**Kick-off: carved wardrobe cabinet**

Households that furnish a bedroom in the traditional Chinese manner want a free-standing wardrobe cabinet with carved, gilded panels. Clothes and bedding lie folded in it; nothing hangs. We plan 120 a year.

**Size and handling**
- At most 1,550 mm wide, 650 mm deep and 1,950 mm high over everything, so that it passes house doors.
- At most 95 kg empty, for two carriers.
- A chest 280 mm high must slide underneath.

**Storage**
- Each storage level takes 30 kg, spread out, and sags no more than 6 mm.
- A folded quilt, 500 mm wide, 450 mm deep and 200 mm high, goes straight in on at least two levels.
- Small things are kept apart from the linen and reached without unloading it.
- A document box of 350 x 300 x 250 mm goes somewhere that doesn't show when the cabinet is open.

**Doors**
- Bedrooms are tight: an open door may stand out at most 350 mm from the front.
- Any one door opens to at least 100 degrees, with no more than 20 N at its handle.
- Doors come off without tools when the cabinet is moved.
- One fastening, worked from the front, holds the whole front shut against a 100 N pull at any handle. No key is needed.
- Gaps round the shut doors are at most 3 mm, against dust.

**Safety and surroundings**
- Empty, it must not tip when its top edge is pulled forward with 200 N. It stands against a wall, and there are children about.
- Rooms are heated in winter and damp in summer. Allow for solid wood moving 1% across its grain; nothing may split or bind.

**Maker**
A joinery workshop, working in batches of ten. It will not have moulds or dies made for this product.

The designer's answer:

**What the brief loads and limits**

Three demands shape the cabinet: doors that stay out of a tight room, levels more than a metre long that hardly sag, and a 200 N pull at the top. The carcass is 1,400 mm wide, 560 mm deep and 1,750 mm high, on four 50 mm posts. The posts run down as legs and leave 322 mm clear for the chest.

**How many doors, and where they turn**

The opening between the posts is 1,300 mm. Two doors would each be 646 mm wide and stand out about 618 mm. Three would stand out about 402 mm. Four doors of 322 mm stand out 294 mm, so four it is.

The doors could turn at the posts and at a centre upright, but each pair would then need its own fastening. Instead the pivots stand in two pairs, near one quarter and three quarters of the width. The middle doors meet at the centre, where one fastening holds both. The outer doors are buttoned from inside and reached through the middle ones. With the middle doors at right angles, 594 mm is clear between their faces, enough for the quilt.

**Pivots instead of hinges**

Butt hinges would need a fixed upright at each quarter point. A wooden pivot needs only a socket in the sill and one in the top rail. Each pivot stile ends in a 15.5 mm round in a 16 mm socket. Its edge is rounded about the same axis: the farthest point lies 13.4 mm out, and the axes of two neighbours are 28.4 mm apart, so they clear.

A mortise in the end of this stile would cut the pivot's grain. The end rails therefore fork round a 16 mm core.

To come off without tools, a door must rise. The foot pivot stands 7 mm deep in the sill, so a 9 mm lift frees it with 2 mm to spare. The top socket is 18 mm deep and holds 8 mm of pivot. The head of the door is cut down by 7 mm beside the pivot, which lets the door rise once it is open past about 70 degrees. Shut, it can rise only 2 mm and stays captive. The price is a wider gap at that corner.

**One pin for the middle doors**

A brass post stands on each middle door. Between them a 3 mm brass tongue reaches out from the drawer case, and a 6 mm pin passes through all three. The tongue ties the doors to the carcass and not only to each other. A taper of 1 in 20 wedges the pin in the first post. The tongue's eye is a slot 12.5 mm high, so the shelf that carries it can sink about 3.2 mm before the pin binds.

A 100 N pull on one door bends the pin over the tongue, 7.2 mm from the post: 100 x 7.2 / 21.2 mm³ = 34 MPa, which is low for brass. With the far post steadying the pin, the tongue takes up to 100 x (1 + 7.2 / 17.2) = 142 N.

**Shelves, drawers and a hidden well**

Under 300 N a bare 9 mm plywood shelf would sag 5 x 300 x 1,260³ / (384 x 6,000 x 30,800) = 42 mm. Two spruce rails, 20 x 40 mm, are glued beneath it. Alone they give 5 x 300 x 1,260³ / (384 x 10,000 x 213,000) = 3.7 mm. Glued to the board, they form one section about four times as stiff, which brings the sag to about 1 mm.

The lower shelf carries a case with two drawers, 254 mm wide. They slide out 320 mm between the open middle doors, until a peg catches each drawer's back. With the peg lifted, the drawer comes right out.

Below the doors, three fixed panels hide a well 324 mm deep. Its lid is the cabinet floor, in three loose boards with finger holes.

**Keeping it upright**

Empty, at about 84 kg, it tips at 84 x 9.81 x 280 / 1,750 = 132 N, or a little less, as the doors bring its weight forward. Even at the brief's limits of 650 mm and 95 kg the answer is 173 N at this height, so depth and weight alone can't reach 200 N. Two bought straps run from the top back rail to the wall. At 200 N, if they run straight down the back, they share (200 - 132) x 1,750 / 560 = about 210 N.

**Wood that moves, and wood that doesn't**

Posts, front and side rails and door frames are ash, for its bending strength at the pivots and tenons. The carved panels are cedar and the three lower panels ash. All of these stand unglued in grooves, with 1.2% of free room across the grain. The tall carved panels are held central by one pin at the middle of the foot.

The sides, back, top and bottom are plywood, which can be glued in all round and so braces the carcass. Hidden rails, bearers and the drawers' sides and ends are spruce, to save weight.

**Making 120 a year without dies**

- **Posts, rails and door frames** are planed, sawn and routed. Mortises are chopped square afterwards. One groove width serves all the doors and another the carcass. The two stop wedges are sawn from a length of ash with a hollow run down each side.
- **Carved panels** are routed lying on their backs, so the relief has no undercuts. It is 4 mm deep.
- **Plywood panels** have tongues cut to 5 mm from the table, because sheets vary in thickness.
- **Backplates and tongue** are laser-cut from sheet brass, with every laser-cut hole wider than the sheet is thick. The tongue's two M3 holes are drilled and tapped.
- **Ring pulls and their split pins** are bent from wire and strip. The lock posts are cut from bar, drilled and tapped; the pin is turned.

Bought parts are the screws, washers, panel pins, beech drawer pegs and wall straps.

**Order of assembly**

1. Build each door from its pivot stile: rails, panels, pull stile, then the brassware.
2. Glue up the back, the lower front and the two ends as flat frames.
3. Join the back, top and bottom boards, front and top rail; close with the ends and check the diagonals.
4. Once the carcass has set, screw on the straps. Put in the floor boards, the drawer case with its drawers and pegs, and the upper shelf.
5. Hang the outer doors and fit their buttons. Hang the middle doors and slide in the pin.

**Check against the brief**

- **Size:** met; 1,400 x 584 x 1,750 mm over the lock posts and strap screws.
- **Mass:** estimated at 84 kg; to be weighed.
- **Chest underneath:** met, 322 mm.
- **30 kg a level, 6 mm sag:** sag met by calculation. The worst is the drawer shelf, at about 5 mm from its rails alone with the 6 kg case added, and under 2 mm with the board glued to them. The rails stop 1 mm short of the bearers, so the glue at their ends carries load and is to be tested.
- **Quilt:** met on the floor and the upper shelf, where 255 mm is clear under the door stop.
- **Small things and document box:** met, by the drawers and the well. The middle floor board, lifted out, opens 434 x 460 mm for the box's 350 x 300 mm, and its 250 mm of height stands in 324 mm.
- **Standing out:** met, 294 mm.
- **Opening angle:** met, 112 degrees for one door alone. Two neighbours share only about 176 degrees, because a lock post meets the next door.
- **Handle force:** met; friction on the pivots of a 3 kg door is under 1 N at the ring.
- **Doors off without tools:** met.
- **Fastening at 100 N:** the pin is met by calculation; the clinched ring fixings, the wooden buttons and the glue and screws that hold the drawer case to its shelf and bearers are to be tested. The pin itself holds only the middle doors; whether it counts as the one fastening, with the outer doors left buttoned, is still to be asked of the buyer.
- **Gaps:** 2 to 2.4 mm along the edges, but missed in two places. The gap is 9 mm over the 36 mm beside each head pivot, with the stop strip behind it, and 5.4 mm at the notch for the lock tongue. A strip 9 mm high would end level with the cut heads and let dust in under it. The upper strip is therefore 15 mm high and reaches 6 mm down behind them, and a hollow-sided wedge fills the space between each two round heels, 0.6 mm clear of their swing. Between the cut heads and the strip with its wedges, the gap is under 2 mm. Both gaps stay as wide at the face, so the buyer must accept them before release.
- **Tipping:** met only with the straps fixed to the wall; missed without them. The straps' rated load and the wall fixings, at about 105 N for each strap, must be confirmed before release.
- **Wood movement:** met, 1.2% of room against 1%.

The weakest spot is a door pushed beyond its full swing. It bears on its neighbour only about 11 mm from its axis, so 100 N at the ring becomes 100 x 294 / 11 = 2.7 kN between the stiles. That will bruise the lacquer, and the pivots must be tested under it. The model has no stay yet; one that stops the door farther from its axis must be added before release.

design.py (build123d, millimetres) builds the pieces and their assembly, and ends with product, the parts list, where each made piece names the folder of its shop programs. Its other words: bodies: what moves as one, the first standing still; joins: how the copies of a body hold; joints: a tree, each at 0 in the pose drawn; stops: copies that meet at the end of a range; order: each copy with the way it comes from, and how far; show: about six seconds of the product at work; carries: the load of its use; yearly: how many are made in a year; spec: the ratings, loads, sizes and flows of such a product. Part 1 of 2:

FILE: design.py
"""Four-door lacquered cabinet with carved, gilded panels. The doors turn on the round ends of their stiles."""
from functools import cache
from math import acos, degrees, radians, sin, tan

from build123d import *


# Carcass
WIDTH, DEPTH, HEIGHT = 1400, 560, 1750
POST = 50  # also the section of the top, side and back rails
RAIL = 40  # face of the sill, bottom rail, uprights and middle back rails
LEG, SILL_TOP = 322, 658
SPAN, REACH = WIDTH - 2 * POST, DEPTH - 2 * POST
TOP_Z, LOW_Z, SILL_Z, FOOT_Z = HEIGHT - POST / 2, LEG + POST / 2, SILL_TOP - RAIL / 2, LEG + RAIL / 2
WALL_Z, WALL_H = (TOP_Z + LOW_Z) / 2, TOP_Z - LOW_Z - POST
BACK_H, LOW_BACK_H = (HEIGHT - POST - RAIL - SILL_TOP) / 2, SILL_TOP - RAIL - POST - LEG
MIDDLE_Z = (SILL_Z, SILL_Z + BACK_H + RAIL)  # one back rail carries the floor and one stops the drawers
BAY_W, BAY_H, BAY_Z = (SPAN - 2 * RAIL) / 3, SILL_Z - FOOT_Z - RAIL, (SILL_Z + FOOT_Z) / 2
BAY_PITCH = BAY_W + RAIL
BORDER = 25  # sunk margin round each lower panel
BEAD_R, QUIRK = 2, 2  # the front is moulded into beads and bands, with a quirk between each two
POST_QUIRKS, RAIL_QUIRKS = (6, 17, 24), (6, RAIL - 6)  # from the inner edge
LAP, SPEAR, SPEAR_R = 7, 10, 3  # the rails' faces are mitred into the posts, so that the beads run round
SPEAR_LINE = [(0, -RAIL / 2), (SPEAR, SPEAR - RAIL / 2), (SPEAR, RAIL / 2 - SPEAR), (0, RAIL / 2)]
MITRE_LINE = [(0, -POST / 2), (POST, POST / 2)]

# Joints and boards
FIT, LEAD_IN = 0.2, 1
TENON, TENON_H, TENON_AT = 12, 24, 22
LONG_TENON, SHORT_TENON, GLUE_ROOM = 32, 21, 2
TONGUE, GROOVE_DEEP, PANEL_BACK = 5, 8, 12  # every tongue is cut to thickness, as the sheets vary by 0.6
GROOVE_AT = PANEL_BACK - TONGUE / 2
BOARD, THIN, EASE = 9, 6, 0.5
TUCK = 2 * (GROOVE_DEEP - EASE)  # what a plywood panel is larger than its opening
SWELL = 0.006  # room at each edge of a solid panel, as a share of its width across the grain
# Solid panels are glued up from strips, and every edge is broken in sanding; neither is drawn

# Shelves, floor and drawers. They go in between the front posts once the carcass has set
CLEAR, LEDGE, FINGER, FINGER_IN = 1, 20, 25, 70
BEARER_T, BEARER_H, BEARER_TENON_AT, SHELF_RAIL_T, SHELF_RAIL_IN = POST - PANEL_BACK + LEDGE, 40, 20, 20, 30
DECK_TOP, SHELF_TOP, SHELF_FRONT = 1100, 1430, 40
BEARER_Z = [top - BEARER_H / 2 for top in (SILL_TOP + BOARD, DECK_TOP, SHELF_TOP)]
SHELF_W, SHELF_D = SPAN - 2 * CLEAR, DEPTH - PANEL_BACK - CLEAR - SHELF_FRONT
SHELF_Y = SHELF_FRONT + SHELF_D / 2
SCREW, SCREW_L, SCREW_CLEAR, PILOT, PILOT_DEEP, SCREW_PITCH = 3, 25, 3.4, 2, 17, 340
SHELF_SCREWS = [(x * (SPAN - LEDGE) / 2, (DEPTH + y * SCREW_PITCH) / 2 - SHELF_Y) for x in (-1, 1) for y in (-1, 1)]
LID_W = (SPAN - 4 * CLEAR) / 3  # a lid passes flat between the open middle doors
DRAWER_W, DRAWER_D, DRAWER_H, DRAWER_SIDE, DRAWER_END, DRAWER_PLAY = 254, DEPTH - POST - SHELF_FRONT, 120, 12, 18, 0.75
DRAWER_GROOVE_Z, DRAWER_HOUSING, FINGER_Z = 12, 5, 40  # the finger hole is low, so that a pull doesn't cock the drawer
DRAWER_IN_W, DRAWER_IN_D = DRAWER_W - 2 * DRAWER_SIDE, DRAWER_D - 2 * DRAWER_END
DRAWER_Y = SHELF_FRONT + DRAWER_D / 2  # shut against the upper middle back rail
DIVIDER_T, HOUSING = 20, 3
DIVIDER_PITCH = DRAWER_W + 2 * DRAWER_PLAY + DIVIDER_T
DRAWER_ROOM = 2.5  # over a drawer, whose sides swell upward
CASE_H, CASE_W, DIVIDER_D = DRAWER_H + DRAWER_ROOM, 2 * DIVIDER_PITCH + 40, DRAWER_D - 2 * CLEAR
DRAW, PEG, PEG_L, PEG_HEAD, PEG_HEAD_H = 320, 8, 20, 14, 5  # a peg in the case top catches the drawer's back; lifted, it lets the drawer out
PEGS = [(x * DIVIDER_PITCH / 2, DRAWER_Y + DRAWER_IN_D / 2 - DRAW - PEG / 2 - SHELF_Y) for x in (-1, 1)]

# Doors
GAP, SIDE_GAP, STILE, MID_RAIL, ROUND = 2, 2.4, 30, 24, 12
DOOR_T = 26
DOOR_W, DOOR_Z, DOOR_Y = (SPAN - 5 * SIDE_GAP) / 4, SILL_TOP + GAP, BEAD_R + DOOR_T / 2
DOOR_BACK = DOOR_Y + DOOR_T / 2
DOOR_H, LIGHT_W = HEIGHT - POST - GAP - DOOR_Z, DOOR_W - 2 * STILE
FLOWER_H, WAIST_H, OVAL_H = 354, 108, 344
FAN_H = DOOR_H - 2 * STILE - 3 * MID_RAIL - FLOWER_H - WAIST_H - OVAL_H
LIGHTS = (FLOWER_H, WAIST_H, OVAL_H, FAN_H)
LIGHT_Z = [STILE + sum(LIGHTS[:i]) + i * MID_RAIL + h / 2 for i, h in enumerate(LIGHTS)]
MID_Z = [z + (h + MID_RAIL) / 2 for z, h in zip(LIGHT_Z, LIGHTS[:3])]
DOOR_TENON, DOOR_GROOVE, STUB_TENON = 8, 7, 14
BRAD, BRAD_L, BRAD_IN = 0.6, 20, 2  # one pin through the middle of its foot keeps each tall panel centred, and free to swell
BRAD_Z = [z - h / 2 - BRAD_IN for z, h in zip(LIGHT_Z[::2], LIGHTS[::2])]
CORE, FORK = 16, STILE - ROUND  # the end rails straddle a pivot stile's core, so that no mortise cuts the pivot's grain
FORK_LINE = [(0, STILE), (FORK, STILE - FORK), (FORK, 0)]
SOCKET, PIVOT_PLAY, FOOT_DEEP, HEAD_DEEP = 16, 0.5, 7, 8
LIFT, HEADROOM_L = 9, 6  # open past 70 degrees, a door lifts out of the sill's socket; its foot then swings forward, and it comes away
DROP, PIVOT, PIVOT_AT = LIFT - GAP, SOCKET - PIVOT_PLAY, STILE - DOOR_T / 2
PIVOT_ENDS = (-GAP - FOOT_DEEP, DOOR_H + GAP + HEAD_DEEP)
HANDS = (-1, 1, -1, 1)  # the side of each door's pull
DOOR_X = [(i - 1.5) * (DOOR_W + SIDE_GAP) for i in range(4)]
PIVOT_X = [x - hand * (LIGHT_W / 2 + PIVOT_AT) for x, hand in zip(DOOR_X, HANDS)]
PULL_X = [x + hand * (DOOR_W - STILE) / 2 for x, hand in zip(DOOR_X, HANDS)]
SWING = 112  # an open door meets the pivot stile of its shut neighbour

# The doors shut against a strip on the sill and one under the top rail, which their round heels just clear
STOP_T, STOP_Y = SHELF_FRONT - DOOR_BACK - 2 * CLEAR, DOOR_BACK + CLEAR
HEAD_STOP_H, WEDGE_W, WEDGE_T = 15, 18, 9  # the upper strip reaches down behind the cut heads, with a wedge between each two heels
SHUT = -degrees(CLEAR / (DOOR_W - DOOR_T / 2))

# A wooden button behind each outer door turns into the post; it is reached through the middle doors
BUTTON_L, BUTTON_W, BUTTON_T, BUTTON_Z, KEEP_W, KEEP_DEEP = 64, 16, 8, 960, 10, 17
BIG_SCREW, BIG_SCREW_L, BIG_CLEAR, BIG_PILOT = 4, 25, 4.2, 2.7

# Two straps on the top back rail are screwed to the wall by the owner, against tipping
STRAP_W, STRAP_L, STRAP_T, STRAP_X = 25, 200, 1.5, (-450, 450)

# Brassware
PLATE_W, PLATE_H, PLATE_T, PLATE_R, PLATE_Z = 28, 238, 1.5, 2, 1163
PLATE_Y = DOOR_Y - DOOR_T / 2 - PLATE_T
FIXING, FIXING_L, FIXING_CLEAR, FIXING_PILOT, FIXING_IN = 2, 12, 2.4, 1.4, 25  # small wood screws
FIXING_Z = (FIXING_IN - PLATE_H / 2, PLATE_H / 2 - FIXING_IN)
OUTER_PULL_Z, INNER_PULL_Z, LOCK_Z = 1166, 1146, 1190
PULL_Z = (OUTER_PULL_Z, INNER_PULL_Z, INNER_PULL_Z, OUTER_PULL_Z)
WIRE, RING_R, RING_NECK_R, RING_BAR, RING_LEAN, RING_GAP = 4, 13, 5, 5, 14, 0.4
RING_SIDE = (RING_R - RING_NECK_R) / tan(radians(RING_LEAN)) - RING_BAR / 2 / sin(radians(RING_LEAN))
STRIP_W, STRIP_T, EYE_R, NECK_R, LEG_GAP, CLINCH = 5, 1.5, 2.25, 1.5, 0.1, 8  # split pin
EYE_HOLE, EYE_OUT = 6, 3.7  # the eye's neck seats in the backplate's hole, and the clinched legs draw it tight
NECK_ANGLE = degrees(acos((LEG_GAP / 2 + STRIP_T + NECK_R) / (EYE_R + STRIP_T + NECK_R)))
EYE_L = EYE_OUT + PLATE_T + DOOR_T
LOCK_W, LOCK_H, LOCK_OUT, LOCK_R, LOCK_AXIS, LOCK_HOLE, LOCK_IN = 10, 24, 20, 6, 12, 6.5, 4
LOCK_X = PULL_X[2] - LOCK_IN
THREAD, THREAD_L, THREAD_CLEAR, THREAD_Z = 3, 35, 4, (-7.5, 7.5)  # M3, in wide holes that let the lock posts be set in line
TAP_DRILL, TAP_DEEP, DRILL_DEEP, WASHER_T, WAVE_T = 2.5, 8.5, 11, 0.8, 0.5
PIN, PIN_L, PIN_HEAD, PIN_HEAD_L, PIN_TIP, PIN_TAPER, PIN_DRAW = 6, 60, 9, 22, 4, 4, 42
SEAT, SEAT_L, PIN_PROUD = 6.8, 16, 5.6  # a taper of 1 in 20 wedges the pin in the first post

# Between the two lock posts the pin passes through a tongue that is fixed in the drawer case
HASP_T, HASP_L, HASP_HOLE, HASP_FIXINGS, HASP_SCREW_L, HASP_NOTCH = 3, 120, 8, (18, 48), 12, 1.5
HASP_Y, HASP_RISE = PLATE_Y - LOCK_OUT + HASP_L / 2, 6  # its eye is an upright slot, so that a loaded shelf can sag without binding the pin

# Carving
PANEL_T, RELIEF, BAND_H = 14, 4, 2.5
GROUND = PANEL_T - RELIEF
RIM, RIM_R = 3, 3  # the bevelled rim of a panel
LINE = 3  # each medallion has a bevelled band, and a fine bead inside it
OVAL_W, OVAL_L, OVAL_R, OVAL_BAND = 182, 276, 78, 9
FLOWER_W, FLOWER_L, FLOWER_R, FLOWER_BAND = 178, 288, 10, 12
WAIST_W, WAIST_L, WAIST_R, WAIST_BAND = 196, 62, 3, 5
FAN_TIP, FAN_TOP, FAN_FOOT, FAN_ARCH, FAN_BAND = (98, -3), 28, (24, -29), -19, 3
CREST, ROOT, PLUMP, KNOT, LEAF_SLOPE = 3.8, 0.3, 0.55, 1.15, 40  # a motif's greatest height, its depth in the ground and its fullness
LEAF_SPREAD, DOUBLE_BLOSSOM, WINGS = 42, 16, ((35, 12), (145, 12), (215, 8), (325, 8))
CRAG = (1.2, 0.85, 1.1, 1.15, 0.75, 1.15, 1, 1.2, 0.8, 1.05)  # a rock's outline, in radii

# stems: start, middle, end, width; leaves: x, y, aim, count, length; blossoms and rocks: x, y, radius;
# butterflies: x, y, aim; halls: x, y, width
FAN = dict(stems=[((-48, 2), (-24, 6), (0, -1), 3), ((48, 2), (24, 6), (0, -1), 3)], blossoms=[(0, 3, 12)],
           leaves=[(-17, 3, 180, 3, 14), (17, 3, 0, 3, 14), (-41, 3, 190, 1, 17), (41, 3, -10, 1, 17)])
WAIST = dict(stems=[((-70, -3), (-40, 4), (0, -4), 3), ((70, -3), (40, 4), (0, -4), 3)], blossoms=[(0, 0, 18), (-68, -3, 10), (68, -3, 10)],
             leaves=[(-19, 1, 180, 3, 21), (19, 1, 0, 3, 21), (-45, 3, 215, 2, 14), (45, 3, -35, 2, 14)])
PEONY = dict(stems=[((-46, -44), (-40, -12), (-20, 12), 5), ((20, 10), (34, -18), (40, -62), 4), ((-8, 40), (-28, 64), (-53, 86), 4), ((4, 40), (16, 66), (43, 78), 4)],
             blossoms=[(-2, 20, 32), (-33, 69, 13), (12, 73, 14), (45, 79, 14), (40, -68, 15), (-55, 89, 10)],
             leaves=[(-30, 36, 172, 2, 35), (28, 32, 5, 2, 39), (-27, 6, 215, 2, 25), (35, -19, 270, 3, 24), (49, -6, 5, 1, 20), (50, -38, -15, 1, 19)],
             rocks=[(-51, -56, 18), (-45, -86, 24), (-12, -92, 19), (17, -98, 14), (39, -102, 10), (54, -104, 7)], butterflies=[(-25, 108, 20), (30, 108, -30)])
BAMBOO = dict(stems=[((6, -42), (9, 20), (2, 82), 5), ((-4, -44), (-22, -14), (-32, 20), 4), ((-8, -32), (-26, -42), (-42, -58), 4), ((20, -42), (25, -14), (38, 2), 4)],
              leaves=[(-14, 82, 225, 3, 40), (12, 80, 310, 3, 42), (8, 48, 270, 5, 26), (-30, 22, 245, 4, 35), (24, 26, 340, 3, 32), (27, -15, 40, 3, 20), (-30, -42, 205, 2, 24)],
              rocks=[(46, -46, 20), (14, -56, 19), (38, -88, 27), (-4, -84, 23), (-35, -83, 14), (-52, -83, 8)], butterflies=[(-25, 107, 15), (36, 102, -35)])
PLUM = dict(stems=[((-48, -44), (-42, 0), (-58, 48), 14), ((-58, 44), (-63, 76), (-64, 108), 5), ((-42, -20), (-6, 22), (42, 46), 8), ((-38, 30), (12, 66), (62, 82), 4),
                   ((40, 42), (27, -14), (29, -80), 4), ((-4, 20), (5, -26), (2, -80), 4), ((28, -24), (44, -22), (60, -4), 3)],
            blossoms=[(-24, 47, 10), (5, 64, 10), (42, 75, 10), (42, 36, 12), (18, 33, 9), (58, -4, 9), (55, -28, 10), (5, -27, 10), (26, -50, 9), (-59, 62, 9), (31, 6, 9)],
            leaves=[(58, 80, 70, 1, 20), (-22, -56, 305, 1, 26)],
            rocks=[(-48, -62, 22), (-48, -96, 18), (-17, -93, 16), (16, -95, 19), (42, -95, 10)], butterflies=[(-26, 96, 25), (17, 105, -20)])
CHRYSANTHEMUM = dict(stems=[((26, -44), (2, -14), (-24, 4), 6), ((6, -20), (-6, 40), (-20, 78), 4), ((-18, 76), (-38, 92), (-53, 109), 3), ((-20, 78), (22, 78), (40, 52), 3),
                            ((0, 34), (30, 34), (48, 14), 3), ((-20, 74), (-36, 70), (-50, 58), 3), ((-8, -8), (-32, -26), (-34, -64), 4)],
                     blossoms=[(-3, 33, 19), (-36, -28, 18), (-18, 77, 15), (-32, -63, 15), (-51, 58, 10), (14, 86, 9)],
                     leaves=[(30, 70, 300, 3, 20), (-30, 12, 180, 2, 28), (38, 28, 305, 2, 20), (10, -26, 65, 3, 26), (-44, -86, 280, 1, 18)],
                     rocks=[(42, -56, 24), (14, -57, 13), (47, -86, 19), (17, -98, 15), (-9, -101, 13)], butterflies=[(44, 110, -20), (54, 84, -60)])
TERRACE = dict(stems=[((-50, 18), (-44, 46), (-30, 78), 6), ((46, -62), (54, -26), (42, 8), 6), ((-26, -107), (-4, -113), (18, -108), 5), ((-12, 10), (10, 13), (34, 10), 3), ((-66, -12), (-56, -10), (-46, -13), 3)],
               leaves=[(-30, 82, 200, 5, 22), (-45, 57, 150, 4, 19), (-22, 46, 270, 4, 18), (44, 4, 200, 5, 24), (54, -28, 150, 4, 22), (26, 94, 130, 4, 17), (-6, 98, 200, 3, 16), (14, -34, 250, 4, 18), (-14, -22, 200, 3, 17)],
               rocks=[(-54, 22, 15), (-34, 16, 9), (48, -58, 16), (32, -78, 13)], halls=[(26, 34, 50)], figures=[(-46, -82), (-20, -96), (3, -84)])
WILLOWS = dict(stems=[((28, 6), (32, 44), (24, 82), 6), ((48, 6), (48, 36), (44, 62), 4), ((-46, -64), (-48, -34), (-34, -8), 6), ((14, -22), (32, -19), (52, -23), 3), ((16, -36), (28, -33), (42, -37), 3), ((12, 2), (36, 0), (62, 3), 5)],
               leaves=[(26, 84, 280, 5, 29), (46, 56, 285, 3, 28), (-34, -7, 262, 5, 33), (-14, -9, 300, 3, 22), (-22, -96, 290, 3, 15), (-18, 78, 200, 4, 19), (-2, -58, 90, 3, 17)],
               rocks=[(-46, -64, 16), (0, -80, 19), (-58, 28, 13), (-12, 20, 11)], halls=[(-36, 18, 46)], figures=[(44, -84), (24, -72)], butterflies=[(-30, 96, 30), (4, 108, -20)])
PAVILIONS = dict(stems=[((32, 30), (34, 68), (8, 104), 6), ((40, -72), (36, -52), (38, -28), 6), ((-52, -86), (-36, -101), (-14, -112), 4), ((-16, -8), (12, -10), (36, -2), 5)],
                 leaves=[(-2, 108, 262, 5, 30), (-30, 94, 265, 3, 25), (28, 98, 290, 3, 24), (38, -40, 100, 6, 23), (54, 42, 280, 3, 24), (-34, 58, 200, 4, 20), (-8, -24, 270, 3, 17)],
                 rocks=[(-58, -20, 15), (-38, -14, 11), (20, -95, 14), (42, -72, 15)], halls=[(10, 2, 48), (-45, 4, 44)], figures=[(-50, -76), (-28, -84), (-6, -70)])
GARDEN = dict(stems=[((48, 18), (42, 56), (24, 94), 6), ((-40, -64), (-36, -24), (-42, 14), 6), ((-36, -78), (-24, -92), (-16, -108), 5), ((-12, 12), (4, 15), (22, 11), 3), ((-6, -44), (8, -41), (22, -45), 3)],
              leaves=[(24, 96, 230, 5, 22), (42, 61, 330, 5, 20), (50, 30, 280, 4, 22), (-52, 66, 300, 5, 19), (-42, 12, 270, 6, 25), (-38, -28, 260, 4, 24), (-16, 102, 220, 4, 18), (50, -20, 270, 3, 18), (0, -6, 260, 3, 20)],
              blossoms=[(26, -14, 11)], rocks=[(-48, -64, 15), (-28, -70, 11)], halls=[(-10, 36, 48)], figures=[(12, -106), (48, -78)])

SIDES = {"+X": Vector(1, 0, 0), "-X": Vector(-1, 0, 0), "+Y": Vector(0, 1, 0), "-Y": Vector(0, -1, 0), "+Z": Vector(0, 0, 1), "-Z": Vector(0, 0, -1)}
HUNG = (Align.CENTER, Align.CENTER, Align.MAX)


# ---- Features that the pieces share ----

def slot(name, side, at, along, length, width, depth):
    """A round-ended groove, for a tongue of that width. It lies about 'at', on that side of the piece."""
    half = SIDES[along] * length / 2
    return name, side, Vector(at) - half, Vector(at) + half, width + FIT, depth


def mortise(side, at, along, depth, high=TENON_H, thick=TENON):
    """A slot of the tenon's own size, whose ends are chopped square."""
    return slot("Mortise", side, at, along, high - thick, thick, depth)


def groove(side, at, along, length):
    return slot("Panel groove", side, at, along, length, TONGUE, GROOVE_DEEP)


def rout(slots):
    for name, side, a, b, width, depth in slots:
        face = Plane((a + b) / 2, x_dir=b - a, z_dir=SIDES[side])
        with BuildSketch(face) as outline:
            if name == "Mortise":
                Rectangle((b - a).length + width, width)
            else:
                SlotCenterToCenter((b - a).length, width)
        extrude(outline.sketch, -depth, mode=Mode.SUBTRACT)
        if name == "Mortise":
            extrude(Pos(-face.z_dir * LEAD_IN) * outline.sketch, LEAD_IN, taper=-45, mode=Mode.SUBTRACT)


def bore(holes):
    """Holes as (side, place, diameter, depth)."""
    for side, at, diameter, depth in holes:
        with Locations(Plane(at, z_dir=SIDES[side])):
            Hole(diameter / 2, depth)


def countersink(holes, radius):
    for side, at, diameter, depth in holes:
        with Locations(Plane(at, z_dir=SIDES[side])):
            CounterSinkHole(diameter / 2, radius, depth, 90)


def section(depth, high, quirks=()):
    """A rail's section, its face at x = 0. With quirks the face is moulded."""
    with BuildSketch() as s:
        with Locations((depth, 0)):
            Rectangle(depth - BEAD_R * bool(quirks), high, align=(Align.MAX, Align.CENTER))
        edges = [-QUIRK / 2, *quirks, high + QUIRK / 2] if quirks else []
        for a, b in zip(edges, edges[1:]):
            with Locations((0, (a + b - high) / 2)):
                RectangleRounded(3 * BEAD_R, b - a - QUIRK, BEAD_R, align=(Align.MIN, Align.CENTER))
    return s.sketch


def spear():
    """The blunt mitred point of a front rail, from its shoulder along +x."""
    with BuildSketch() as s:
        Polygon(*SPEAR_LINE, align=None)
        fillet(s.vertices().group_by(Axis.X)[-1], SPEAR_R)
    return s.sketch


def mitre():
    """The full mitre of the top rail, from its shoulder along +x."""
    with BuildSketch() as s:
        Polygon(*MITRE_LINE, (0, POST / 2), align=None)
    return s.sketch


def rail(length, depth, high, tenon_l, slots=(), tenon_at=TENON_AT, quirks=(), lap=None):
    """A rail along x, its face at y = 0, with a tenon at each end."""
    with BuildPart() as p:
        with BuildSketch(Plane.YZ):
            add(section(depth, high, quirks))
        extrude(amount=length / 2 + POST, both=True)
        with BuildPart(mode=Mode.INTERSECT):
            Box(length, depth, high, align=(Align.CENTER, Align.MIN, Align.CENTER))
            if lap:
                with BuildSketch(Plane.XZ):
                    with Locations((length / 2, 0)):
                        add(lap)
                    mirror(about=Plane.YZ)
                extrude(amount=-LAP)
        with Locations((0, tenon_at, 0)):
            Box(length + 2 * tenon_l, TENON, TENON_H)
        rout(slots)
    return p.part


def tongued(wide, high, thick=BOARD, tuck=TUCK):
    """A plywood panel for an opening of that size. It lies on its back, and is rebated all round to fit the grooves."""
    with BuildPart() as p:
        with BuildSketch():
            Rectangle(wide + tuck, high + tuck)
        extrude(amount=TONGUE)
        chamfer(p.edges().group_by(Axis.Z)[-1], LEAD_IN)
        with BuildSketch():
            Rectangle(wide - EASE, high - EASE)
        extrude(amount=thick)
    return p.part


# ---- Posts: the outer corner is the origin, x and y point into the cabinet ----

MORTISE_DEEP, SHORT_DEEP = LONG_TENON + GLUE_ROOM, SHORT_TENON + GLUE_ROOM

END_SLOTS = [groove("+Y", (GROOVE_AT, POST, WALL_Z), "+Z", WALL_H + 2 * GROOVE_DEEP),
             *[mortise("+Y", (TENON_AT, POST, z), "+Z", SHORT_DEEP) for z in (LOW_Z, TOP_Z)],
             *[mortise("+Y", (PANEL_BACK + BEARER_TENON_AT, POST, z), "+Z", SHORT_DEEP) for z in BEARER_Z]]

FRONT_POST_SLOTS = [*END_SLOTS, groove("+X", (POST, GROOVE_AT, BAY_Z), "+Z", BAY_H + 2 * GROOVE_DEEP),
                    slot("Keep for the button", "+X", (POST, DOOR_BACK + (KEEP_W - CLEAR) / 2, BUTTON_Z), "+Z", BUTTON_L, KEEP_W, KEEP_DEEP),
                    *[mortise("+X", (POST, TENON_AT, z), "+Z", MORTISE_DEEP) for z in (FOOT_Z, SILL_Z, TOP_Z)]]
BACK_POST_SLOTS = [*END_SLOTS, groove("+X", (POST, GROOVE_AT, WALL_Z), "+Z", WALL_H + 2 * GROOVE_DEEP),
                   *[mortise("+X", (POST, TENON_AT, z), "+Z", MORTISE_DEEP) for z in (LOW_Z, *MIDDLE_Z, TOP_Z)]]
POST_SEATS = [Plane((POST, 0, z), x_dir=(-1, 0, 0), z_dir=(0, 1, 0)) for z in (FOOT_Z, SILL_Z, TOP_Z)]  # for the rails' mitred faces


def make_left_front_post():
    with BuildPart() as p:
        with BuildSketch():
            with Locations((POST / 2, 0)):
                add(section(POST, POST, POST_QUIRKS), rotation=90)
        extrude(amount=HEIGHT)
        for seat, lap in zip(POST_SEATS, (spear(), spear(), mitre())):
            extrude(seat * lap, LAP, mode=Mode.SUBTRACT)
        rout(FRONT_POST_SLOTS)
    return p.part


def make_right_front_post():
    return mirror(make_left_front_post(), Plane.YZ)


def make_right_back_post():
    with BuildPart() as p:
        Box(POST, POST, HEIGHT, align=Align.MIN)
        rout(BACK_POST_SLOTS)
    return p.part


def make_left_back_post():
    return mirror(make_right_back_post(), Plane.YZ)


# ---- Rails ----

def frame_grooves(length):
    """For the wall panel below and the top board behind. Turned over, the same rail serves at the bottom."""
    return [groove("-Z", (0, GROOVE_AT, -POST / 2), "+X", length), groove("+Y", (0, POST, POST / 2 - GROOVE_AT), "+X", length)]


def bay_slots(side):
    z = SIDES[side].Z * RAIL / 2
    return [groove(side, (0, GROOVE_AT, z), "+X", SPAN), *[mortise(side, (x * BAY_PITCH / 2, TENON_AT, z), "+X", SHORT_DEEP) for x in (-1, 1)]]


def upright_seats(side):
    return [Plane((x * BAY_PITCH / 2, 0, SIDES[side].Z * RAIL / 2), x_dir=-SIDES[side], z_dir=(0, 1, 0)) for x in (-1, 1)]


TOP_RAIL_SLOTS = frame_grooves(SPAN)[1:]
TOP_RAIL_HOLES = [("-Z", (x, DOOR_Y, -POST / 2), SOCKET, HEAD_DEEP + LIFT + CLEAR) for x in PIVOT_X]
SILL_HOLES = [("+Z", (x, DOOR_Y, RAIL / 2), SOCKET, FOOT_DEEP) for x in PIVOT_X]
BACK_RAIL_HOLES = [("-Y", (x, 0, 0), BIG_PILOT, BIG_SCREW_L) for x in STRAP_X]
BOTTOM_RAIL_SLOTS = [*bay_slots("+Z"), groove("+Y", (0, POST, GROOVE_AT - RAIL / 2), "+X", SPAN)]
UPRIGHT_SLOTS = [groove(side, (0, GROOVE_AT, SIDES[side].Z * RAIL / 2), "+X", BAY_H) for side in ("+Z", "-Z")]
MIDDLE_RAIL_SLOTS = [groove(side, (0, GROOVE_AT, SIDES[side].Z * RAIL / 2), "+X", SPAN) for side in ("+Z", "-Z")]
BEARER_HOLES = [("+Z", (x * SCREW_PITCH / 2, BEARER_T - LEDGE / 2, BEARER_H / 2), PILOT, BOARD + PILOT_DEEP) for x in (-1, 1)]


def make_top_rail():
    with BuildPart() as p:
        add(rail(SPAN, POST, POST, LONG_TENON, TOP_RAIL_SLOTS, quirks=POST_QUIRKS, lap=mitre()))
        bore(TOP_RAIL_HOLES)
    return p.part


def make_sill():
    with BuildPart() as p:
        add(rail(SPAN, POST, RAIL, LONG_TENON, bay_slots("-Z"), quirks=RAIL_QUIRKS, lap=spear()))
        for seat in upright_seats("-Z"):
            extrude(seat * spear(), LAP, mode=Mode.SUBTRACT)
        bore(SILL_HOLES)
    return p.part


def make_bottom_rail():
    with BuildPart() as p:
        add(rail(SPAN, POST, RAIL, LONG_TENON, BOTTOM_RAIL_SLOTS, quirks=RAIL_QUIRKS, lap=spear()))
        for seat in upright_seats("+Z"):
            extrude(seat * spear(), LAP, mode=Mode.SUBTRACT)
    return p.part


def make_upright():
    return rail(BAY_H, RAIL, RAIL, SHORT_TENON, UPRIGHT_SLOTS, quirks=RAIL_QUIRKS, lap=spear())


def make_side_rail():
    return rail(REACH, POST, POST, SHORT_TENON, frame_grooves(REACH))


def make_back_rail():
    with BuildPart() as p:
        add(rail(SPAN, POST, POST, LONG_TENON, frame_grooves(SPAN)))
        bore(BACK_RAIL_HOLES)
    return p.part


def make_middle_back_rail():
    return rail(SPAN, POST, RAIL, LONG_TENON, MIDDLE_RAIL_SLOTS)


def make_bearer():
    """A batten on the side panel. A shelf lies in its rebate, flush with its top."""
    with BuildPart() as p:
        add(rail(REACH, BEARER_T, BEARER_H, SHORT_TENON, tenon_at=BEARER_TENON_AT))
        with Locations((0, BEARER_T, BEARER_H / 2)):
            Box(REACH, 2 * LEDGE, 2 * BOARD, mode=Mode.SUBTRACT)
        bore(BEARER_HOLES)
    return p.part


def make_shelf_rail():
    """It stiffens a shelf between the bearers."""
    with BuildPart() as p:
        Box(SHELF_W - 2 * LEDGE, SHELF_RAIL_T, BEARER_H, align=HUNG)
    return p.part


def make_door_stop():
    with BuildPart() as p:
        Box(SHELF_W, STOP_T, BOARD, align=(Align.CENTER, Align.MIN, Align.MIN))
    return p.part


def make_head_stop():
    with BuildPart() as p:
        Box(SHELF_W, STOP_T, HEAD_STOP_H, align=(Align.CENTER, Align.MIN, Align.MAX))
    return p.part


def make_stop_wedge():
    """It stands on the face of the head stop, and its hollow sides just clear the swing of two round heels."""
    with BuildPart() as p:
        with BuildSketch():
            Rectangle(WEDGE_W, WEDGE_T, align=(Align.CENTER, Align.MAX))
            with Locations(*[(x * (PIVOT_X[1] - PIVOT_X[0]) / 2, DOOR_Y - STOP_Y) for x in (-1, 1)]):
                Circle(STOP_Y - DOOR_Y, mode=Mode.SUBTRACT)
        extrude(amount=-HEAD_STOP_H)
    return p.part


# ---- Panels and boards ----

def make_lower_panel():
    """A solid panel with a raised field; it stands unglued in its grooves, and swells upward."""
    with BuildPart() as p:
        with BuildSketch():
            with Locations((0, -BAY_H / 2 - GROOVE_DEEP)):
                Rectangle(BAY_W + TUCK, (BAY_H + 2 * GROOVE_DEEP) * (1 - 2 * SWELL), align=(Align.CENTER, Align.MIN))
        extrude(amount=TONGUE)
        with BuildSketch(Plane.XY.offset(TONGUE)):
            Rectangle(BAY_W - 2 * BORDER, BAY_H - 2 * BORDER)
        extrude(amount=BOARD - TONGUE, taper=45)
    return p.part


def make_side_panel():
    return tongued(WALL_H, REACH)


def make_top_board():
    """Also the bottom. Its corners are clipped to pass the posts."""
    with BuildPart() as p:
        add(tongued(SPAN, REACH))
        with BuildSketch() as s:
            Rectangle(SPAN + TUCK, REACH + TUCK)
            chamfer(s.vertices(), TUCK + FIT)
        extrude(amount=BOARD, mode=Mode.INTERSECT)
    return p.part


def make_back_panel():
    return tongued(SPAN, BACK_H, THIN)


def make_low_back_panel():
    return tongued(SPAN, LOW_BACK_H, THIN)


SHELF_HOLES = [("+Z", (x, y, BOARD), SCREW_CLEAR, BOARD) for x, y in SHELF_SCREWS]
CASE_SLOTS = [slot("Housing", "+Z", (x * DIVIDER_PITCH, DRAWER_Y - SHELF_Y, BOARD), "+Y", DRAWER_D, DIVIDER_T, HOUSING) for x in (-1, 0, 1)]
PEG_HOLES = [("+Z", (x, y, BOARD), PEG + FIT, BOARD) for x, y in PEGS]
LID_HOLES = [("+Z", (0, FINGER_IN - SHELF_D / 2, BOARD), FINGER, BOARD)]
HASP_AT = Vector(HASP_Y - DRAWER_Y, LOCK_Z - DECK_TOP - CASE_H / 2, DIVIDER_T / 2)
HASP_SLOTS = [slot("Housing", "+Z", HASP_AT + (HASP_L / 4 - LOCK_R, 0, 0), "+X", HASP_L / 2, LOCK_H, (DIVIDER_T + HASP_T) / 2)]
HASP_SCREW_HOLES = [("-Z", HASP_AT + (x, 0, -DIVIDER_T), SCREW_CLEAR, DIVIDER_T / 2) for x in HASP_FIXINGS]
SOCKET_HEAD_R = 1.12 * THREAD


def make_shelf():
    with BuildPart() as p:
        with BuildSketch():
            Rectangle(SHELF_W, SHELF_D)
        extrude(amount=BOARD)
        countersink(SHELF_HOLES, SCREW + FIT)
    return p.part


def make_drawer_shelf():
    with BuildPart() as p:
        add(make_shelf())
        rout(CASE_SLOTS)
    return p.part


def make_case_top():
    with BuildPart() as p:
        with BuildSketch():
            Rectangle(CASE_W, SHELF_D)
        extrude(amount=BOARD)
        rout(CASE_SLOTS)
        bore(PEG_HOLES)
    return p.part


def make_divider():
    with BuildPart() as p:
        Box(DIVIDER_D, CASE_H + 2 * HOUSING, DIVIDER_T)
    return p.part


def make_middle_divider():
    with BuildPart() as p:
        add(make_divider())
        rout(HASP_SLOTS)
        countersink(HASP_SCREW_HOLES, SOCKET_HEAD_R)
    return p.part


def make_floor_lid():
    with BuildPart() as p:
        with BuildSketch():
            Rectangle(LID_W, SHELF_D)
        extrude(amount=BOARD)
        bore(LID_HOLES)
    return p.part


# ---- Drawers: each board lies with its inner face up, at z = 0 ----

def bottom_groove(length):
    return slot("Bottom groove", "+Z", (0, DRAWER_GROOVE_Z - DRAWER_H / 2, 0), "+X", length, TONGUE, DRAWER_HOUSING)


DRAWER_SIDE_SLOTS = [bottom_groove(DRAWER_IN_D + TONGUE), *[slot("Corner housing", "+Z", (x * (DRAWER_IN_D + TONGUE) / 2, 0, 0), "+Y", DRAWER_H, TONGUE, DRAWER_HOUSING) for x in (-1, 1)]]
DRAWER_END_SLOTS = [bottom_groove(DRAWER_W)]
DRAWER_TUCK = 2 * (DRAWER_HOUSING - EASE)
DRAWER_FRONT_HOLES = [("+Z", (0, FINGER_Z - DRAWER_H / 2, 0), FINGER, DRAWER_END)]


def make_drawer_side():
    with BuildPart() as p:
        Box(DRAWER_D, DRAWER_H, DRAWER_SIDE, align=HUNG)
        rout(DRAWER_SIDE_SLOTS)
    return p.part


def make_drawer_back():
    with BuildPart() as p:
        Box(DRAWER_IN_W, DRAWER_H, DRAWER_END, align=HUNG)
        Box(DRAWER_IN_W + DRAWER_TUCK, DRAWER_H, TONGUE, align=HUNG)
        rout(DRAWER_END_SLOTS)
    return p.part


def make_drawer_front():
    with BuildPart() as p:
        add(make_drawer_back())
        bore(DRAWER_FRONT_HOLES)
    return p.part


def make_drawer_bottom():
    return tongued(DRAWER_IN_D, DRAWER_IN_W, THIN, DRAWER_TUCK)


# ---- Door frames. Both faces are alike but for the screw holes. Stiles stand with their inner edge at x = 0 ----

def door_groove(side, at, along, length):
    return slot("Panel groove", side, at, along, length, DOOR_TENON, DOOR_GROOVE)


STUB_H, BRIDLE = MID_RAIL - 2 * DOOR_GROOVE, STILE - DOOR_GROOVE
STILE_SLOTS = [door_groove("-X", (0, 0, DOOR_H / 2), "+Z", DOOR_H - 2 * BRIDLE),
               *[mortise("-X", (0, 0, z), "+Z", STUB_TENON + EASE, STUB_H, DOOR_TENON) for z in MID_Z]]
END_RAIL_SLOTS = [door_groove("+Z", (0, 0, STILE), "+X", DOOR_W)]
MID_RAIL_SLOTS = [door_groove(side, SIDES[side] * MID_RAIL / 2, "+X", DOOR_W) for side in ("+Z", "-Z")]


def stile_holes(front, back, pull_z, lock=False):
    """For the split pin, the backplate's screws, and the lock post or the button."""
    def hole(z, diameter, depth, x=STILE / 2, side=front):
        return side, (x, SIDES[side].Y * DOOR_T / 2, z - DOOR_Z), diameter, depth
    catch = [hole(LOCK_Z + z, THREAD_CLEAR, DOOR_T, STILE / 2 + LOCK_IN) for z in THREAD_Z] if lock else [hole(BUTTON_Z, BIG_PILOT, BIG_SCREW_L - BUTTON_T + CLEAR, side=back)]
    return [hole(pull_z, EYE_HOLE, DOOR_T), *[hole(PLATE_Z + z, FIXING_PILOT, FIXING_L) for z in FIXING_Z], *catch]


def hasp_notch(front):
    at = (STILE - HASP_NOTCH + (TENON + FIT) / 2, SIDES[front].Y * DOOR_T / 2, LOCK_Z - DOOR_Z)
    return [slot("Notch for the lock tongue", front, at, "+Z", LOCK_H + 2 * GAP, TENON, DOOR_T)]


STILE_FITTINGS = [(stile_holes("+Y", "-Y", OUTER_PULL_Z), []), (stile_holes("-Y", "+Y", INNER_PULL_Z, lock=True), hasp_notch("-Y")),
                  (stile_holes("+Y", "-Y", INNER_PULL_Z, lock=True), hasp_notch("+Y")), (stile_holes("-Y", "+Y", OUTER_PULL_Z), [])]


def fork():
    """The mitred cheek of an end rail, from the pivot stile's inner edge along +x."""
    with BuildSketch() as s:
        Polygon((0, 0), *FORK_LINE[::-1], align=None)
        fillet(s.vertices().sort_by_distance((*FORK_LINE[1], 0))[0], SPEAR_R)
    return s.sketch


def make_pivot_stile():
    with BuildPart() as p:
        with BuildSketch() as s:
            Rectangle(STILE, DOOR_T, align=(Align.MIN, Align.CENTER))
            fillet(s.vertices().group_by(Axis.X)[-1], ROUND)
        extrude(amount=DOOR_H - DROP)
        with BuildSketch(Plane.XY.offset(PIVOT_ENDS[0])):
            with Locations((PIVOT_AT, 0)):
                Circle(PIVOT / 2)
        extrude(amount=PIVOT_ENDS[1] - PIVOT_ENDS[0])
        for end in (Plane.XZ, Plane((0, 0, DOOR_H), x_dir=(1, 0, 0), z_dir=(0, 1, 0))):
            for side in (-1, 1):
                extrude(end.offset(side * CORE / 2) * fork(), side * DOOR_T, mode=Mode.SUBTRACT)
        rout(STILE_SLOTS)
    return p.part


def pull_stile(holes, notch):
    with BuildPart() as p:
        with BuildSketch(Plane.XZ):
            Polygon((0, STILE), (STILE, 0), (STILE, DOOR_H), (0, DOOR_H - STILE), align=None)
        extrude(amount=DOOR_T / 2, both=True)
        with Locations((STILE / 2, 0, 0), (STILE / 2, 0, DOOR_H)):
            Box(STILE, DOOR_TENON + FIT, 2 * BRIDLE, mode=Mode.SUBTRACT)
        rout(STILE_SLOTS + notch)
        bore(holes)
    return p.part


def make_left_outer_stile():
    return pull_stile(*STILE_FITTINGS[0])


def make_left_meeting_stile():
    return pull_stile(*STILE_FITTINGS[1])


def make_right_meeting_stile():
    return pull_stile(*STILE_FITTINGS[2])


def make_right_outer_stile():
    return pull_stile(*STILE_FITTINGS[3])


def make_door_end_rail_a():
    """The foot rail: a mitred fork for the pivot stile at -x, and a mitred bridle joint at +x."""
    with BuildPart() as p:
        with BuildSketch(Plane.XZ):
            with Locations((-LIGHT_W / 2, 0)):
                add(fork().mirror(Plane.YZ))
            Polygon((-LIGHT_W / 2, 0), (DOOR_W / 2, 0), (LIGHT_W / 2, STILE), (-LIGHT_W / 2, STILE), align=None)
        extrude(amount=DOOR_T / 2, both=True)
        with Locations((DOOR_W / 2, 0, 0)):
            Box(STILE, DOOR_TENON, STILE, align=(Align.MAX, Align.CENTER, Align.MIN))
        with Locations((-LIGHT_W / 2, 0, 0)):
            Box(FORK, CORE + FIT, STILE, align=(Align.MAX, Align.CENTER, Align.MIN), mode=Mode.SUBTRACT)
        rout(END_RAIL_SLOTS)
    return p.part


def make_door_end_rail_b():
    """The head rail is cut down beside the pivot, where the open door lies under the top rail."""
    with BuildPart() as p:
        add(make_door_end_rail_a())
        with Locations((HEADROOM_L - LIGHT_W / 2, 0, 0)):
            Box(STILE, DOOR_T, DROP, align=(Align.MAX, Align.CENTER, Align.MIN), mode=Mode.SUBTRACT)
    return p.part


def make_door_mid_rail():
    with BuildPart() as p:
        Box(LIGHT_W, DOOR_T, MID_RAIL)
        Box(LIGHT_W + 2 * STUB_TENON, DOOR_TENON, STUB_H)
        rout(MID_RAIL_SLOTS)
    return p.part


BUTTON_HOLES = [("+Z", (0, 0, BUTTON_T), BIG_CLEAR, BUTTON_T)]


def make_turn_button():
    with BuildPart() as p:
        with BuildSketch():
            SlotOverall(BUTTON_L, BUTTON_W)
        extrude(amount=BUTTON_T)
        bore(BUTTON_HOLES)
    return p.part


# ---- Carved panels: they lie on their backs ----

def hump(r, high, whole=True):
    """A round back that is 2 r wide at the ground, or its right half."""
    high = min(high, PLUMP * r)
    radius = (r * r + high * high) / (2 * high)
    with BuildSketch() as s:
        with Locations((0, high - radius)):
            Circle(radius)
        split(bisect_by=Plane.XZ.offset(ROOT), keep=Keep.BOTTOM)
        if not whole:
            split(bisect_by=Plane.YZ)
    return s.sketch


@cache
def dome(r, high):
    with BuildPart() as p:
        with BuildSketch(Plane.XZ):
            add(hump(r, high, whole=False))
        revolve(axis=Axis.Z)
    return p.part


def stem(*points, width):
    """A round stalk that ends in two knots."""
    path, high = Edge.make_three_point_arc(*points) if points[2:] else Edge.make_line(*points), min(PLUMP * width / 2, CREST / KNOT)
    with BuildPart() as p:
        with BuildSketch(Plane(path @ 0, x_dir=(path % 0).rotate(Axis.Z, 90), z_dir=path % 0)):
            add(hump(width / 2, high))
        sweep(path=path)
    return [p.part, *[Pos(path @ t) * dome(KNOT * width / 2, KNOT * high) for t in (0, 1)]]


@cache
def leaf(length):
    """Two curved flanks that rise to the midrib."""
    half = 1 + length / 11
    r = (length ** 2 / 4 + half ** 2) / (2 * half)
    with BuildPart() as p:
        for side, mode in ((1, Mode.ADD), (-1, Mode.INTERSECT)):
            with Locations(Pos(length / 2, side * (r - half)) * Rot(Z=90 * side)):
                add(dome(r, r * tan(radians(LEAF_SLOPE / 2))), mode=mode)
    return p.part


def mound(outline, top, high):
    """The outline rises to a smaller one of the same shape."""
    with BuildPart() as p:
        loft([Pos(Z=-ROOT) * outline.face(), Pos(Z=high) * outline.face().scale(top)], ruled=True)
    return p.part

@cache
def crag(r, high):
    with BuildSketch() as s:
        Polygon(*[Vector(r * reach, 0).rotate(Axis.Z, i * 360 / len(CRAG)) for i, reach in enumerate(CRAG)], align=None)
    return mound(s.sketch, 0.4, high)


def roof(w):
    with BuildSketch() as s:
        with BuildLine():
            SagittaArc((-w / 2, -w / 24), (w / 2, -w / 24), -w / 8)
            SagittaArc((w / 2, -w / 24), (w / 5, w / 8), w / 30)
            Line((w / 5, w / 8), (-w / 5, w / 8))
            SagittaArc((-w / 5, w / 8), (-w / 2, -w / 24), w / 30)
        make_face()
    return s.sketch

def motifs(stems=(), leaves=(), blossoms=(), rocks=(), butterflies=(), halls=(), figures=()):
    """The forms of a carving, standing on z = 0."""
    forms = [form for *points, width in stems for form in stem(*points, width=width)]
    for x, y, aim, count, length in leaves:
        forms += [Pos(x, y) * at * leaf(length) for at in PolarLocations(1, count, aim - LEAF_SPREAD * (count - 1) / 2, LEAF_SPREAD * count)]
    for x, y, r in blossoms:
        rings = [(5, 0.63, 0.4, 0.6)] if r < DOUBLE_BLOSSOM else [(7, 0.68, 0.32, 0.6), (5, 0.33, 0.27, 0.85)]
        forms += [Pos(x, y) * at * dome(size * r, high * CREST) for count, out, size, high in rings for at in PolarLocations(out * r, count, 90)]
        forms.append(Pos(x, y) * dome(min(r / 3, 6.5), CREST))
    for x, y, r in rocks:
        forms += [Pos(x, y) * at * crag(0.65 * r, min(r / 4, CREST) * high) for at, high in zip(PolarLocations(0.4 * r, 3, x + y), (1, 0.8, 0.6))]
    for x, y, aim in butterflies:
        forms += [Pos(x, y) * Rot(Z=aim + angle) * Pos(1, 0) * leaf(length) for angle, length in WINGS]
        forms += [Pos(x, y) * Rot(Z=aim) * form for form in stem((0, -4), (0, 4), width=3)]
    for x, y, w in halls:
        forms += [form for k in (-1, 0, 1) for form in stem((x + k * w / 4, y), (x + k * w / 4, y + 0.55 * w), width=4)]
        forms += stem((x - 0.36 * w, y), (x + 0.36 * w, y), width=6)
        forms += [Pos(x, y + up * w) * mound(roof(wide * w), 0.4, wide * w / 15) for up, wide in ((0.62, 1), (0.8, 0.6))]
    for x, y in figures:
        forms += [Pos(x, y + 12) * mound(Trapezoid(16, 24, 80), 0.4, 0.75 * CREST), Pos(x, y + 27) * dome(5, CREST)]
        forms += [Pos(x + 2 * k, y + 23) * Rot(Z=270 + 35 * k) * leaf(18) for k in (-1, 1)]
    return forms


def panel_sizes(high):
    """The face of a door panel, which stands unglued in its grooves. Its grain runs the longer way."""
    room = (SWELL * (LIGHT_W + 2 * DOOR_GROOVE), EASE) if high > LIGHT_W else (EASE, SWELL * (high + 2 * DOOR_GROOVE))
    return LIGHT_W - 2 * room[0], high - 2 * room[1]


def carved_panel(high, medallion, band, scene):
    (wide, tall), forms = panel_sizes(high), motifs(**scene)
    with BuildPart() as p:
        with BuildSketch():
            Rectangle(wide + 2 * DOOR_GROOVE, tall + 2 * DOOR_GROOVE)
        extrude(amount=DOOR_TENON)
        with BuildSketch():
            Rectangle(wide, tall)
        extrude(amount=PANEL_T)
        with BuildSketch(Plane.XY.offset(GROUND)):
            RectangleRounded(wide - 2 * (RIM + RELIEF), tall - 2 * (RIM + RELIEF), RIM_R)
        extrude(amount=RELIEF, taper=-45, mode=Mode.SUBTRACT)
        with BuildSketch(Plane.XY.offset(GROUND + BAND_H)):
            add(medallion(0))
        extrude(amount=-BAND_H, taper=-45)
        with BuildSketch(Plane.XY.offset(GROUND)):
            add(medallion(band))
        extrude(amount=RELIEF)
        with BuildSketch(Plane.XY.offset(GROUND)):
            add(medallion(band + LINE))
        extrude(amount=RELIEF, mode=Mode.SUBTRACT)
        with Locations((0, 0, GROUND)):
            add(forms)
    return p.part


def oval(inset):
    """Four arcs: two flanks and two ends."""
    a, b = OVAL_L / 2 - OVAL_R, OVAL_W / 2 - OVAL_R
    shift = (a * a - b * b) / (2 * b)
    with BuildSketch() as s:
        for x, mode in ((-shift, Mode.ADD), (shift, Mode.INTERSECT)):
            with Locations(Pos(x, 0) * Rot(Z=0 if x > 0 else 180)):
                Circle(shift + OVAL_W / 2 - inset, mode=mode)
        fillet(s.vertices().filter_by_position(Axis.X, -1, 1), OVAL_R - inset)
    return s.sketch


def fan(inset):
    with BuildSketch() as s:
        with BuildLine():
            ThreePointArc(FAN_TIP, (0, FAN_TOP), (-FAN_TIP[0], FAN_TIP[1]))
            Line((-FAN_TIP[0], FAN_TIP[1]), (-FAN_FOOT[0], FAN_FOOT[1]))
            ThreePointArc((-FAN_FOOT[0], FAN_FOOT[1]), (0, FAN_ARCH), FAN_FOOT)
            Line(FAN_FOOT, FAN_TIP)
        make_face()
        if inset:
            offset(amount=-inset)
        fillet(s.vertices(), BEAD_R)
    return s.sketch


def oblong(wide, high, radius):
    def outline(inset):
        with BuildSketch() as s:
            RectangleRounded(wide - 2 * inset, high - 2 * inset, max(radius - inset / 2, BEAD_R))
        return s.sketch
    return outline


def make_fan_panel():
    return carved_panel(FAN_H, fan, FAN_BAND, FAN)


def make_waist_panel():
    return carved_panel(WAIST_H, oblong(WAIST_W, WAIST_L, WAIST_R), WAIST_BAND, WAIST)


def make_terrace_panel():
    return carved_panel(OVAL_H, oval, OVAL_BAND, TERRACE)


def make_willow_panel():
    return carved_panel(OVAL_H, oval, OVAL_BAND, WILLOWS)


def make_pavilion_panel():
    return carved_panel(OVAL_H, oval, OVAL_BAND, PAVILIONS)


def make_garden_panel():
    return carved_panel(OVAL_H, oval, OVAL_BAND, GARDEN)


def flower_panel(scene):
    return carved_panel(FLOWER_H, oblong(FLOWER_W, FLOWER_L, FLOWER_R), FLOWER_BAND, scene)


def make_peony_panel():
    return flower_panel(PEONY)


def make_bamboo_panel():
    return flower_panel(BAMBOO)


def make_plum_panel():
    return flower_panel(PLUM)


def make_chrysanthemum_panel():
    return flower_panel(CHRYSANTHEMUM)


# ---- Brassware ----

PULL_PLATE_HOLES = [*[(0, z, FIXING_CLEAR) for z in FIXING_Z], (0, OUTER_PULL_Z - PLATE_Z, EYE_HOLE)]
LOCK_PLATE_HOLES = [*PULL_PLATE_HOLES[:2], (0, INNER_PULL_Z - PLATE_Z, EYE_HOLE), *[(LOCK_IN, LOCK_Z + z - PLATE_Z, THREAD_CLEAR) for z in THREAD_Z]]


def backplate(holes):
    with BuildPart() as p:
        with BuildSketch():
            RectangleRounded(PLATE_W, PLATE_H, PLATE_R)
            for x, y, d in holes:
                with Locations((x, y)):
                    Circle(d / 2, mode=Mode.SUBTRACT)
        extrude(amount=PLATE_T)
    return p.part


def make_pull_plate():
    return backplate(PULL_PLATE_HOLES)


def make_lock_plate():
    return backplate(LOCK_PLATE_HOLES)


RING_BENDS = [((RING_BAR - RING_GAP) / 2, 90 - RING_LEAN, RING_NECK_R), (RING_SIDE, 90 + RING_LEAN, RING_R), (0, 90 + RING_LEAN, RING_R), (RING_SIDE, 90 - RING_LEAN, RING_NECK_R)]


def make_ring():
    """A pear-shaped drop. Its ends meet inside the split pin, at the origin."""
    with BuildPart() as p:
        with BuildLine() as path:
            at, way = Vector(RING_GAP / 2, 0), Vector(1, 0)
            for feed, angle, radius in RING_BENDS:
                bend = JernArc(Line(at, at + way * feed) @ 1 if feed else at, way, radius, -angle)
                at, way = bend @ 1, bend % 1
            Line(at, (-RING_GAP / 2, 0))
        with BuildSketch(Plane.YZ.offset(RING_GAP / 2)):
            Circle(WIRE / 2)
        sweep(path=path.line)
    return p.part


NECK_L = (EYE_R + STRIP_T + NECK_R) * sin(radians(NECK_ANGLE))


def make_split_pin(clinched=True):
    """A strip closed round the ring. Its legs pass together through the stile along +y, and are turned flat behind it."""
    with BuildPart() as p:
        with BuildSketch(Plane.YZ):
            with BuildLine():
                for r, neck_r in ((EYE_R, NECK_R + STRIP_T), (EYE_R + STRIP_T, NECK_R)):
                    eye = JernArc((-r, 0), (0, 1), r, -90 - NECK_ANGLE)
                    neck = JernArc(eye @ 1, eye % 1, neck_r, NECK_ANGLE)
                Line((-EYE_R, 0), (-EYE_R - STRIP_T, 0))
                Line(neck @ 1, (NECK_L, LEG_GAP / 2))
            make_face()
            with Locations((NECK_L, LEG_GAP / 2)):
                Rectangle(EYE_L - NECK_L + STRIP_T + CLINCH * (not clinched), STRIP_T, align=Align.MIN)
            if clinched:
                with Locations((EYE_L, LEG_GAP / 2 + STRIP_T)):
                    Rectangle(STRIP_T, CLINCH, align=Align.MIN)
            mirror(about=Plane.XZ)
        extrude(amount=STRIP_W / 2, both=True)
    return p.part


HASP_EYE = PLATE_Y - LOCK_AXIS - HASP_Y


def make_lock_tongue():
    with BuildPart() as p:
        with BuildSketch():
            RectangleRounded(LOCK_H, HASP_L, LOCK_R)
            with Locations((0, HASP_EYE)):
                SlotCenterToCenter(HASP_RISE, HASP_HOLE, mode=Mode.SUBTRACT)
        extrude(amount=HASP_T)
        bore([("+Z", (0, y, HASP_T), THREAD, HASP_T) for y in HASP_FIXINGS])
    return p.part


def make_lock_post():
    with BuildPart() as p:
        with BuildSketch(Plane.XZ) as s:
            Rectangle(LOCK_H, LOCK_OUT, align=(Align.CENTER, Align.MIN))
            fillet(s.vertices().group_by(Axis.Y)[-1], LOCK_R)
            with Locations((0, LOCK_AXIS)):
                Circle(LOCK_HOLE / 2, mode=Mode.SUBTRACT)
        extrude(amount=LOCK_W / 2, both=True)
        bore([("-Z", (x, 0, 0), d, depth) for x in THREAD_Z for d, depth in ((THREAD, TAP_DEEP), (TAP_DRILL, DRILL_DEEP))])
    return p.part


def make_lock_pin():
    with BuildPart() as p:
        with BuildSketch(Plane.XZ):
            Polygon((0, -PIN_HEAD_L), (PIN_HEAD / 2, -PIN_HEAD_L), (PIN_HEAD / 2, 0), (SEAT / 2, 0), (PIN / 2, SEAT_L), (PIN / 2, PIN_L - PIN_TAPER), (PIN_TIP / 2, PIN_L), (0, PIN_L), align=None)
        revolve(axis=Axis.Z)
    return p.part


# ---- Bought ----

def revolved(*profile):
    with BuildPart() as p:
        with BuildSketch(Plane.XZ):
            Polygon(*profile, align=None)
        revolve(axis=Axis.Z)
    return p.part


def round_head_screw(d, length):
    return revolved((0, -length), (d / 2, 1.2 * d - length), (d / 2, 0), (d, 0), (0.9 * d, 0.35 * d), (d / 2, 0.65 * d), (0, 0.7 * d))


def make_plate_screw():
    return round_head_screw(FIXING, FIXING_L)


def make_button_screw():
    return round_head_screw(BIG_SCREW, BIG_SCREW_L)


def make_shelf_screw():
    return revolved((0, -SCREW_L), (SCREW / 2, 1.2 * SCREW - SCREW_L), (SCREW / 2, -SCREW / 2), (SCREW, 0), (0, 0))


def make_tongue_screw():
    return revolved((0, -HASP_SCREW_L), (THREAD / 2, -HASP_SCREW_L), (THREAD / 2, THREAD / 2 - SOCKET_HEAD_R), (SOCKET_HEAD_R, 0), (0, 0))


def make_panel_pin():
    return revolved((0, -BRAD_L), (BRAD / 2, BRAD - BRAD_L), (BRAD / 2, 0), (0, 0))


def make_lock_screw():
    return revolved((0, -THREAD_L), (THREAD / 2, -THREAD_L), (THREAD / 2, 0), (2.8, 0), (2.8, 1.1), (1.6, 2.4), (0, 2.4))


def make_washer():
    return revolved((1.6, 0), (4.5, 0), (4.5, WASHER_T), (1.6, WASHER_T))
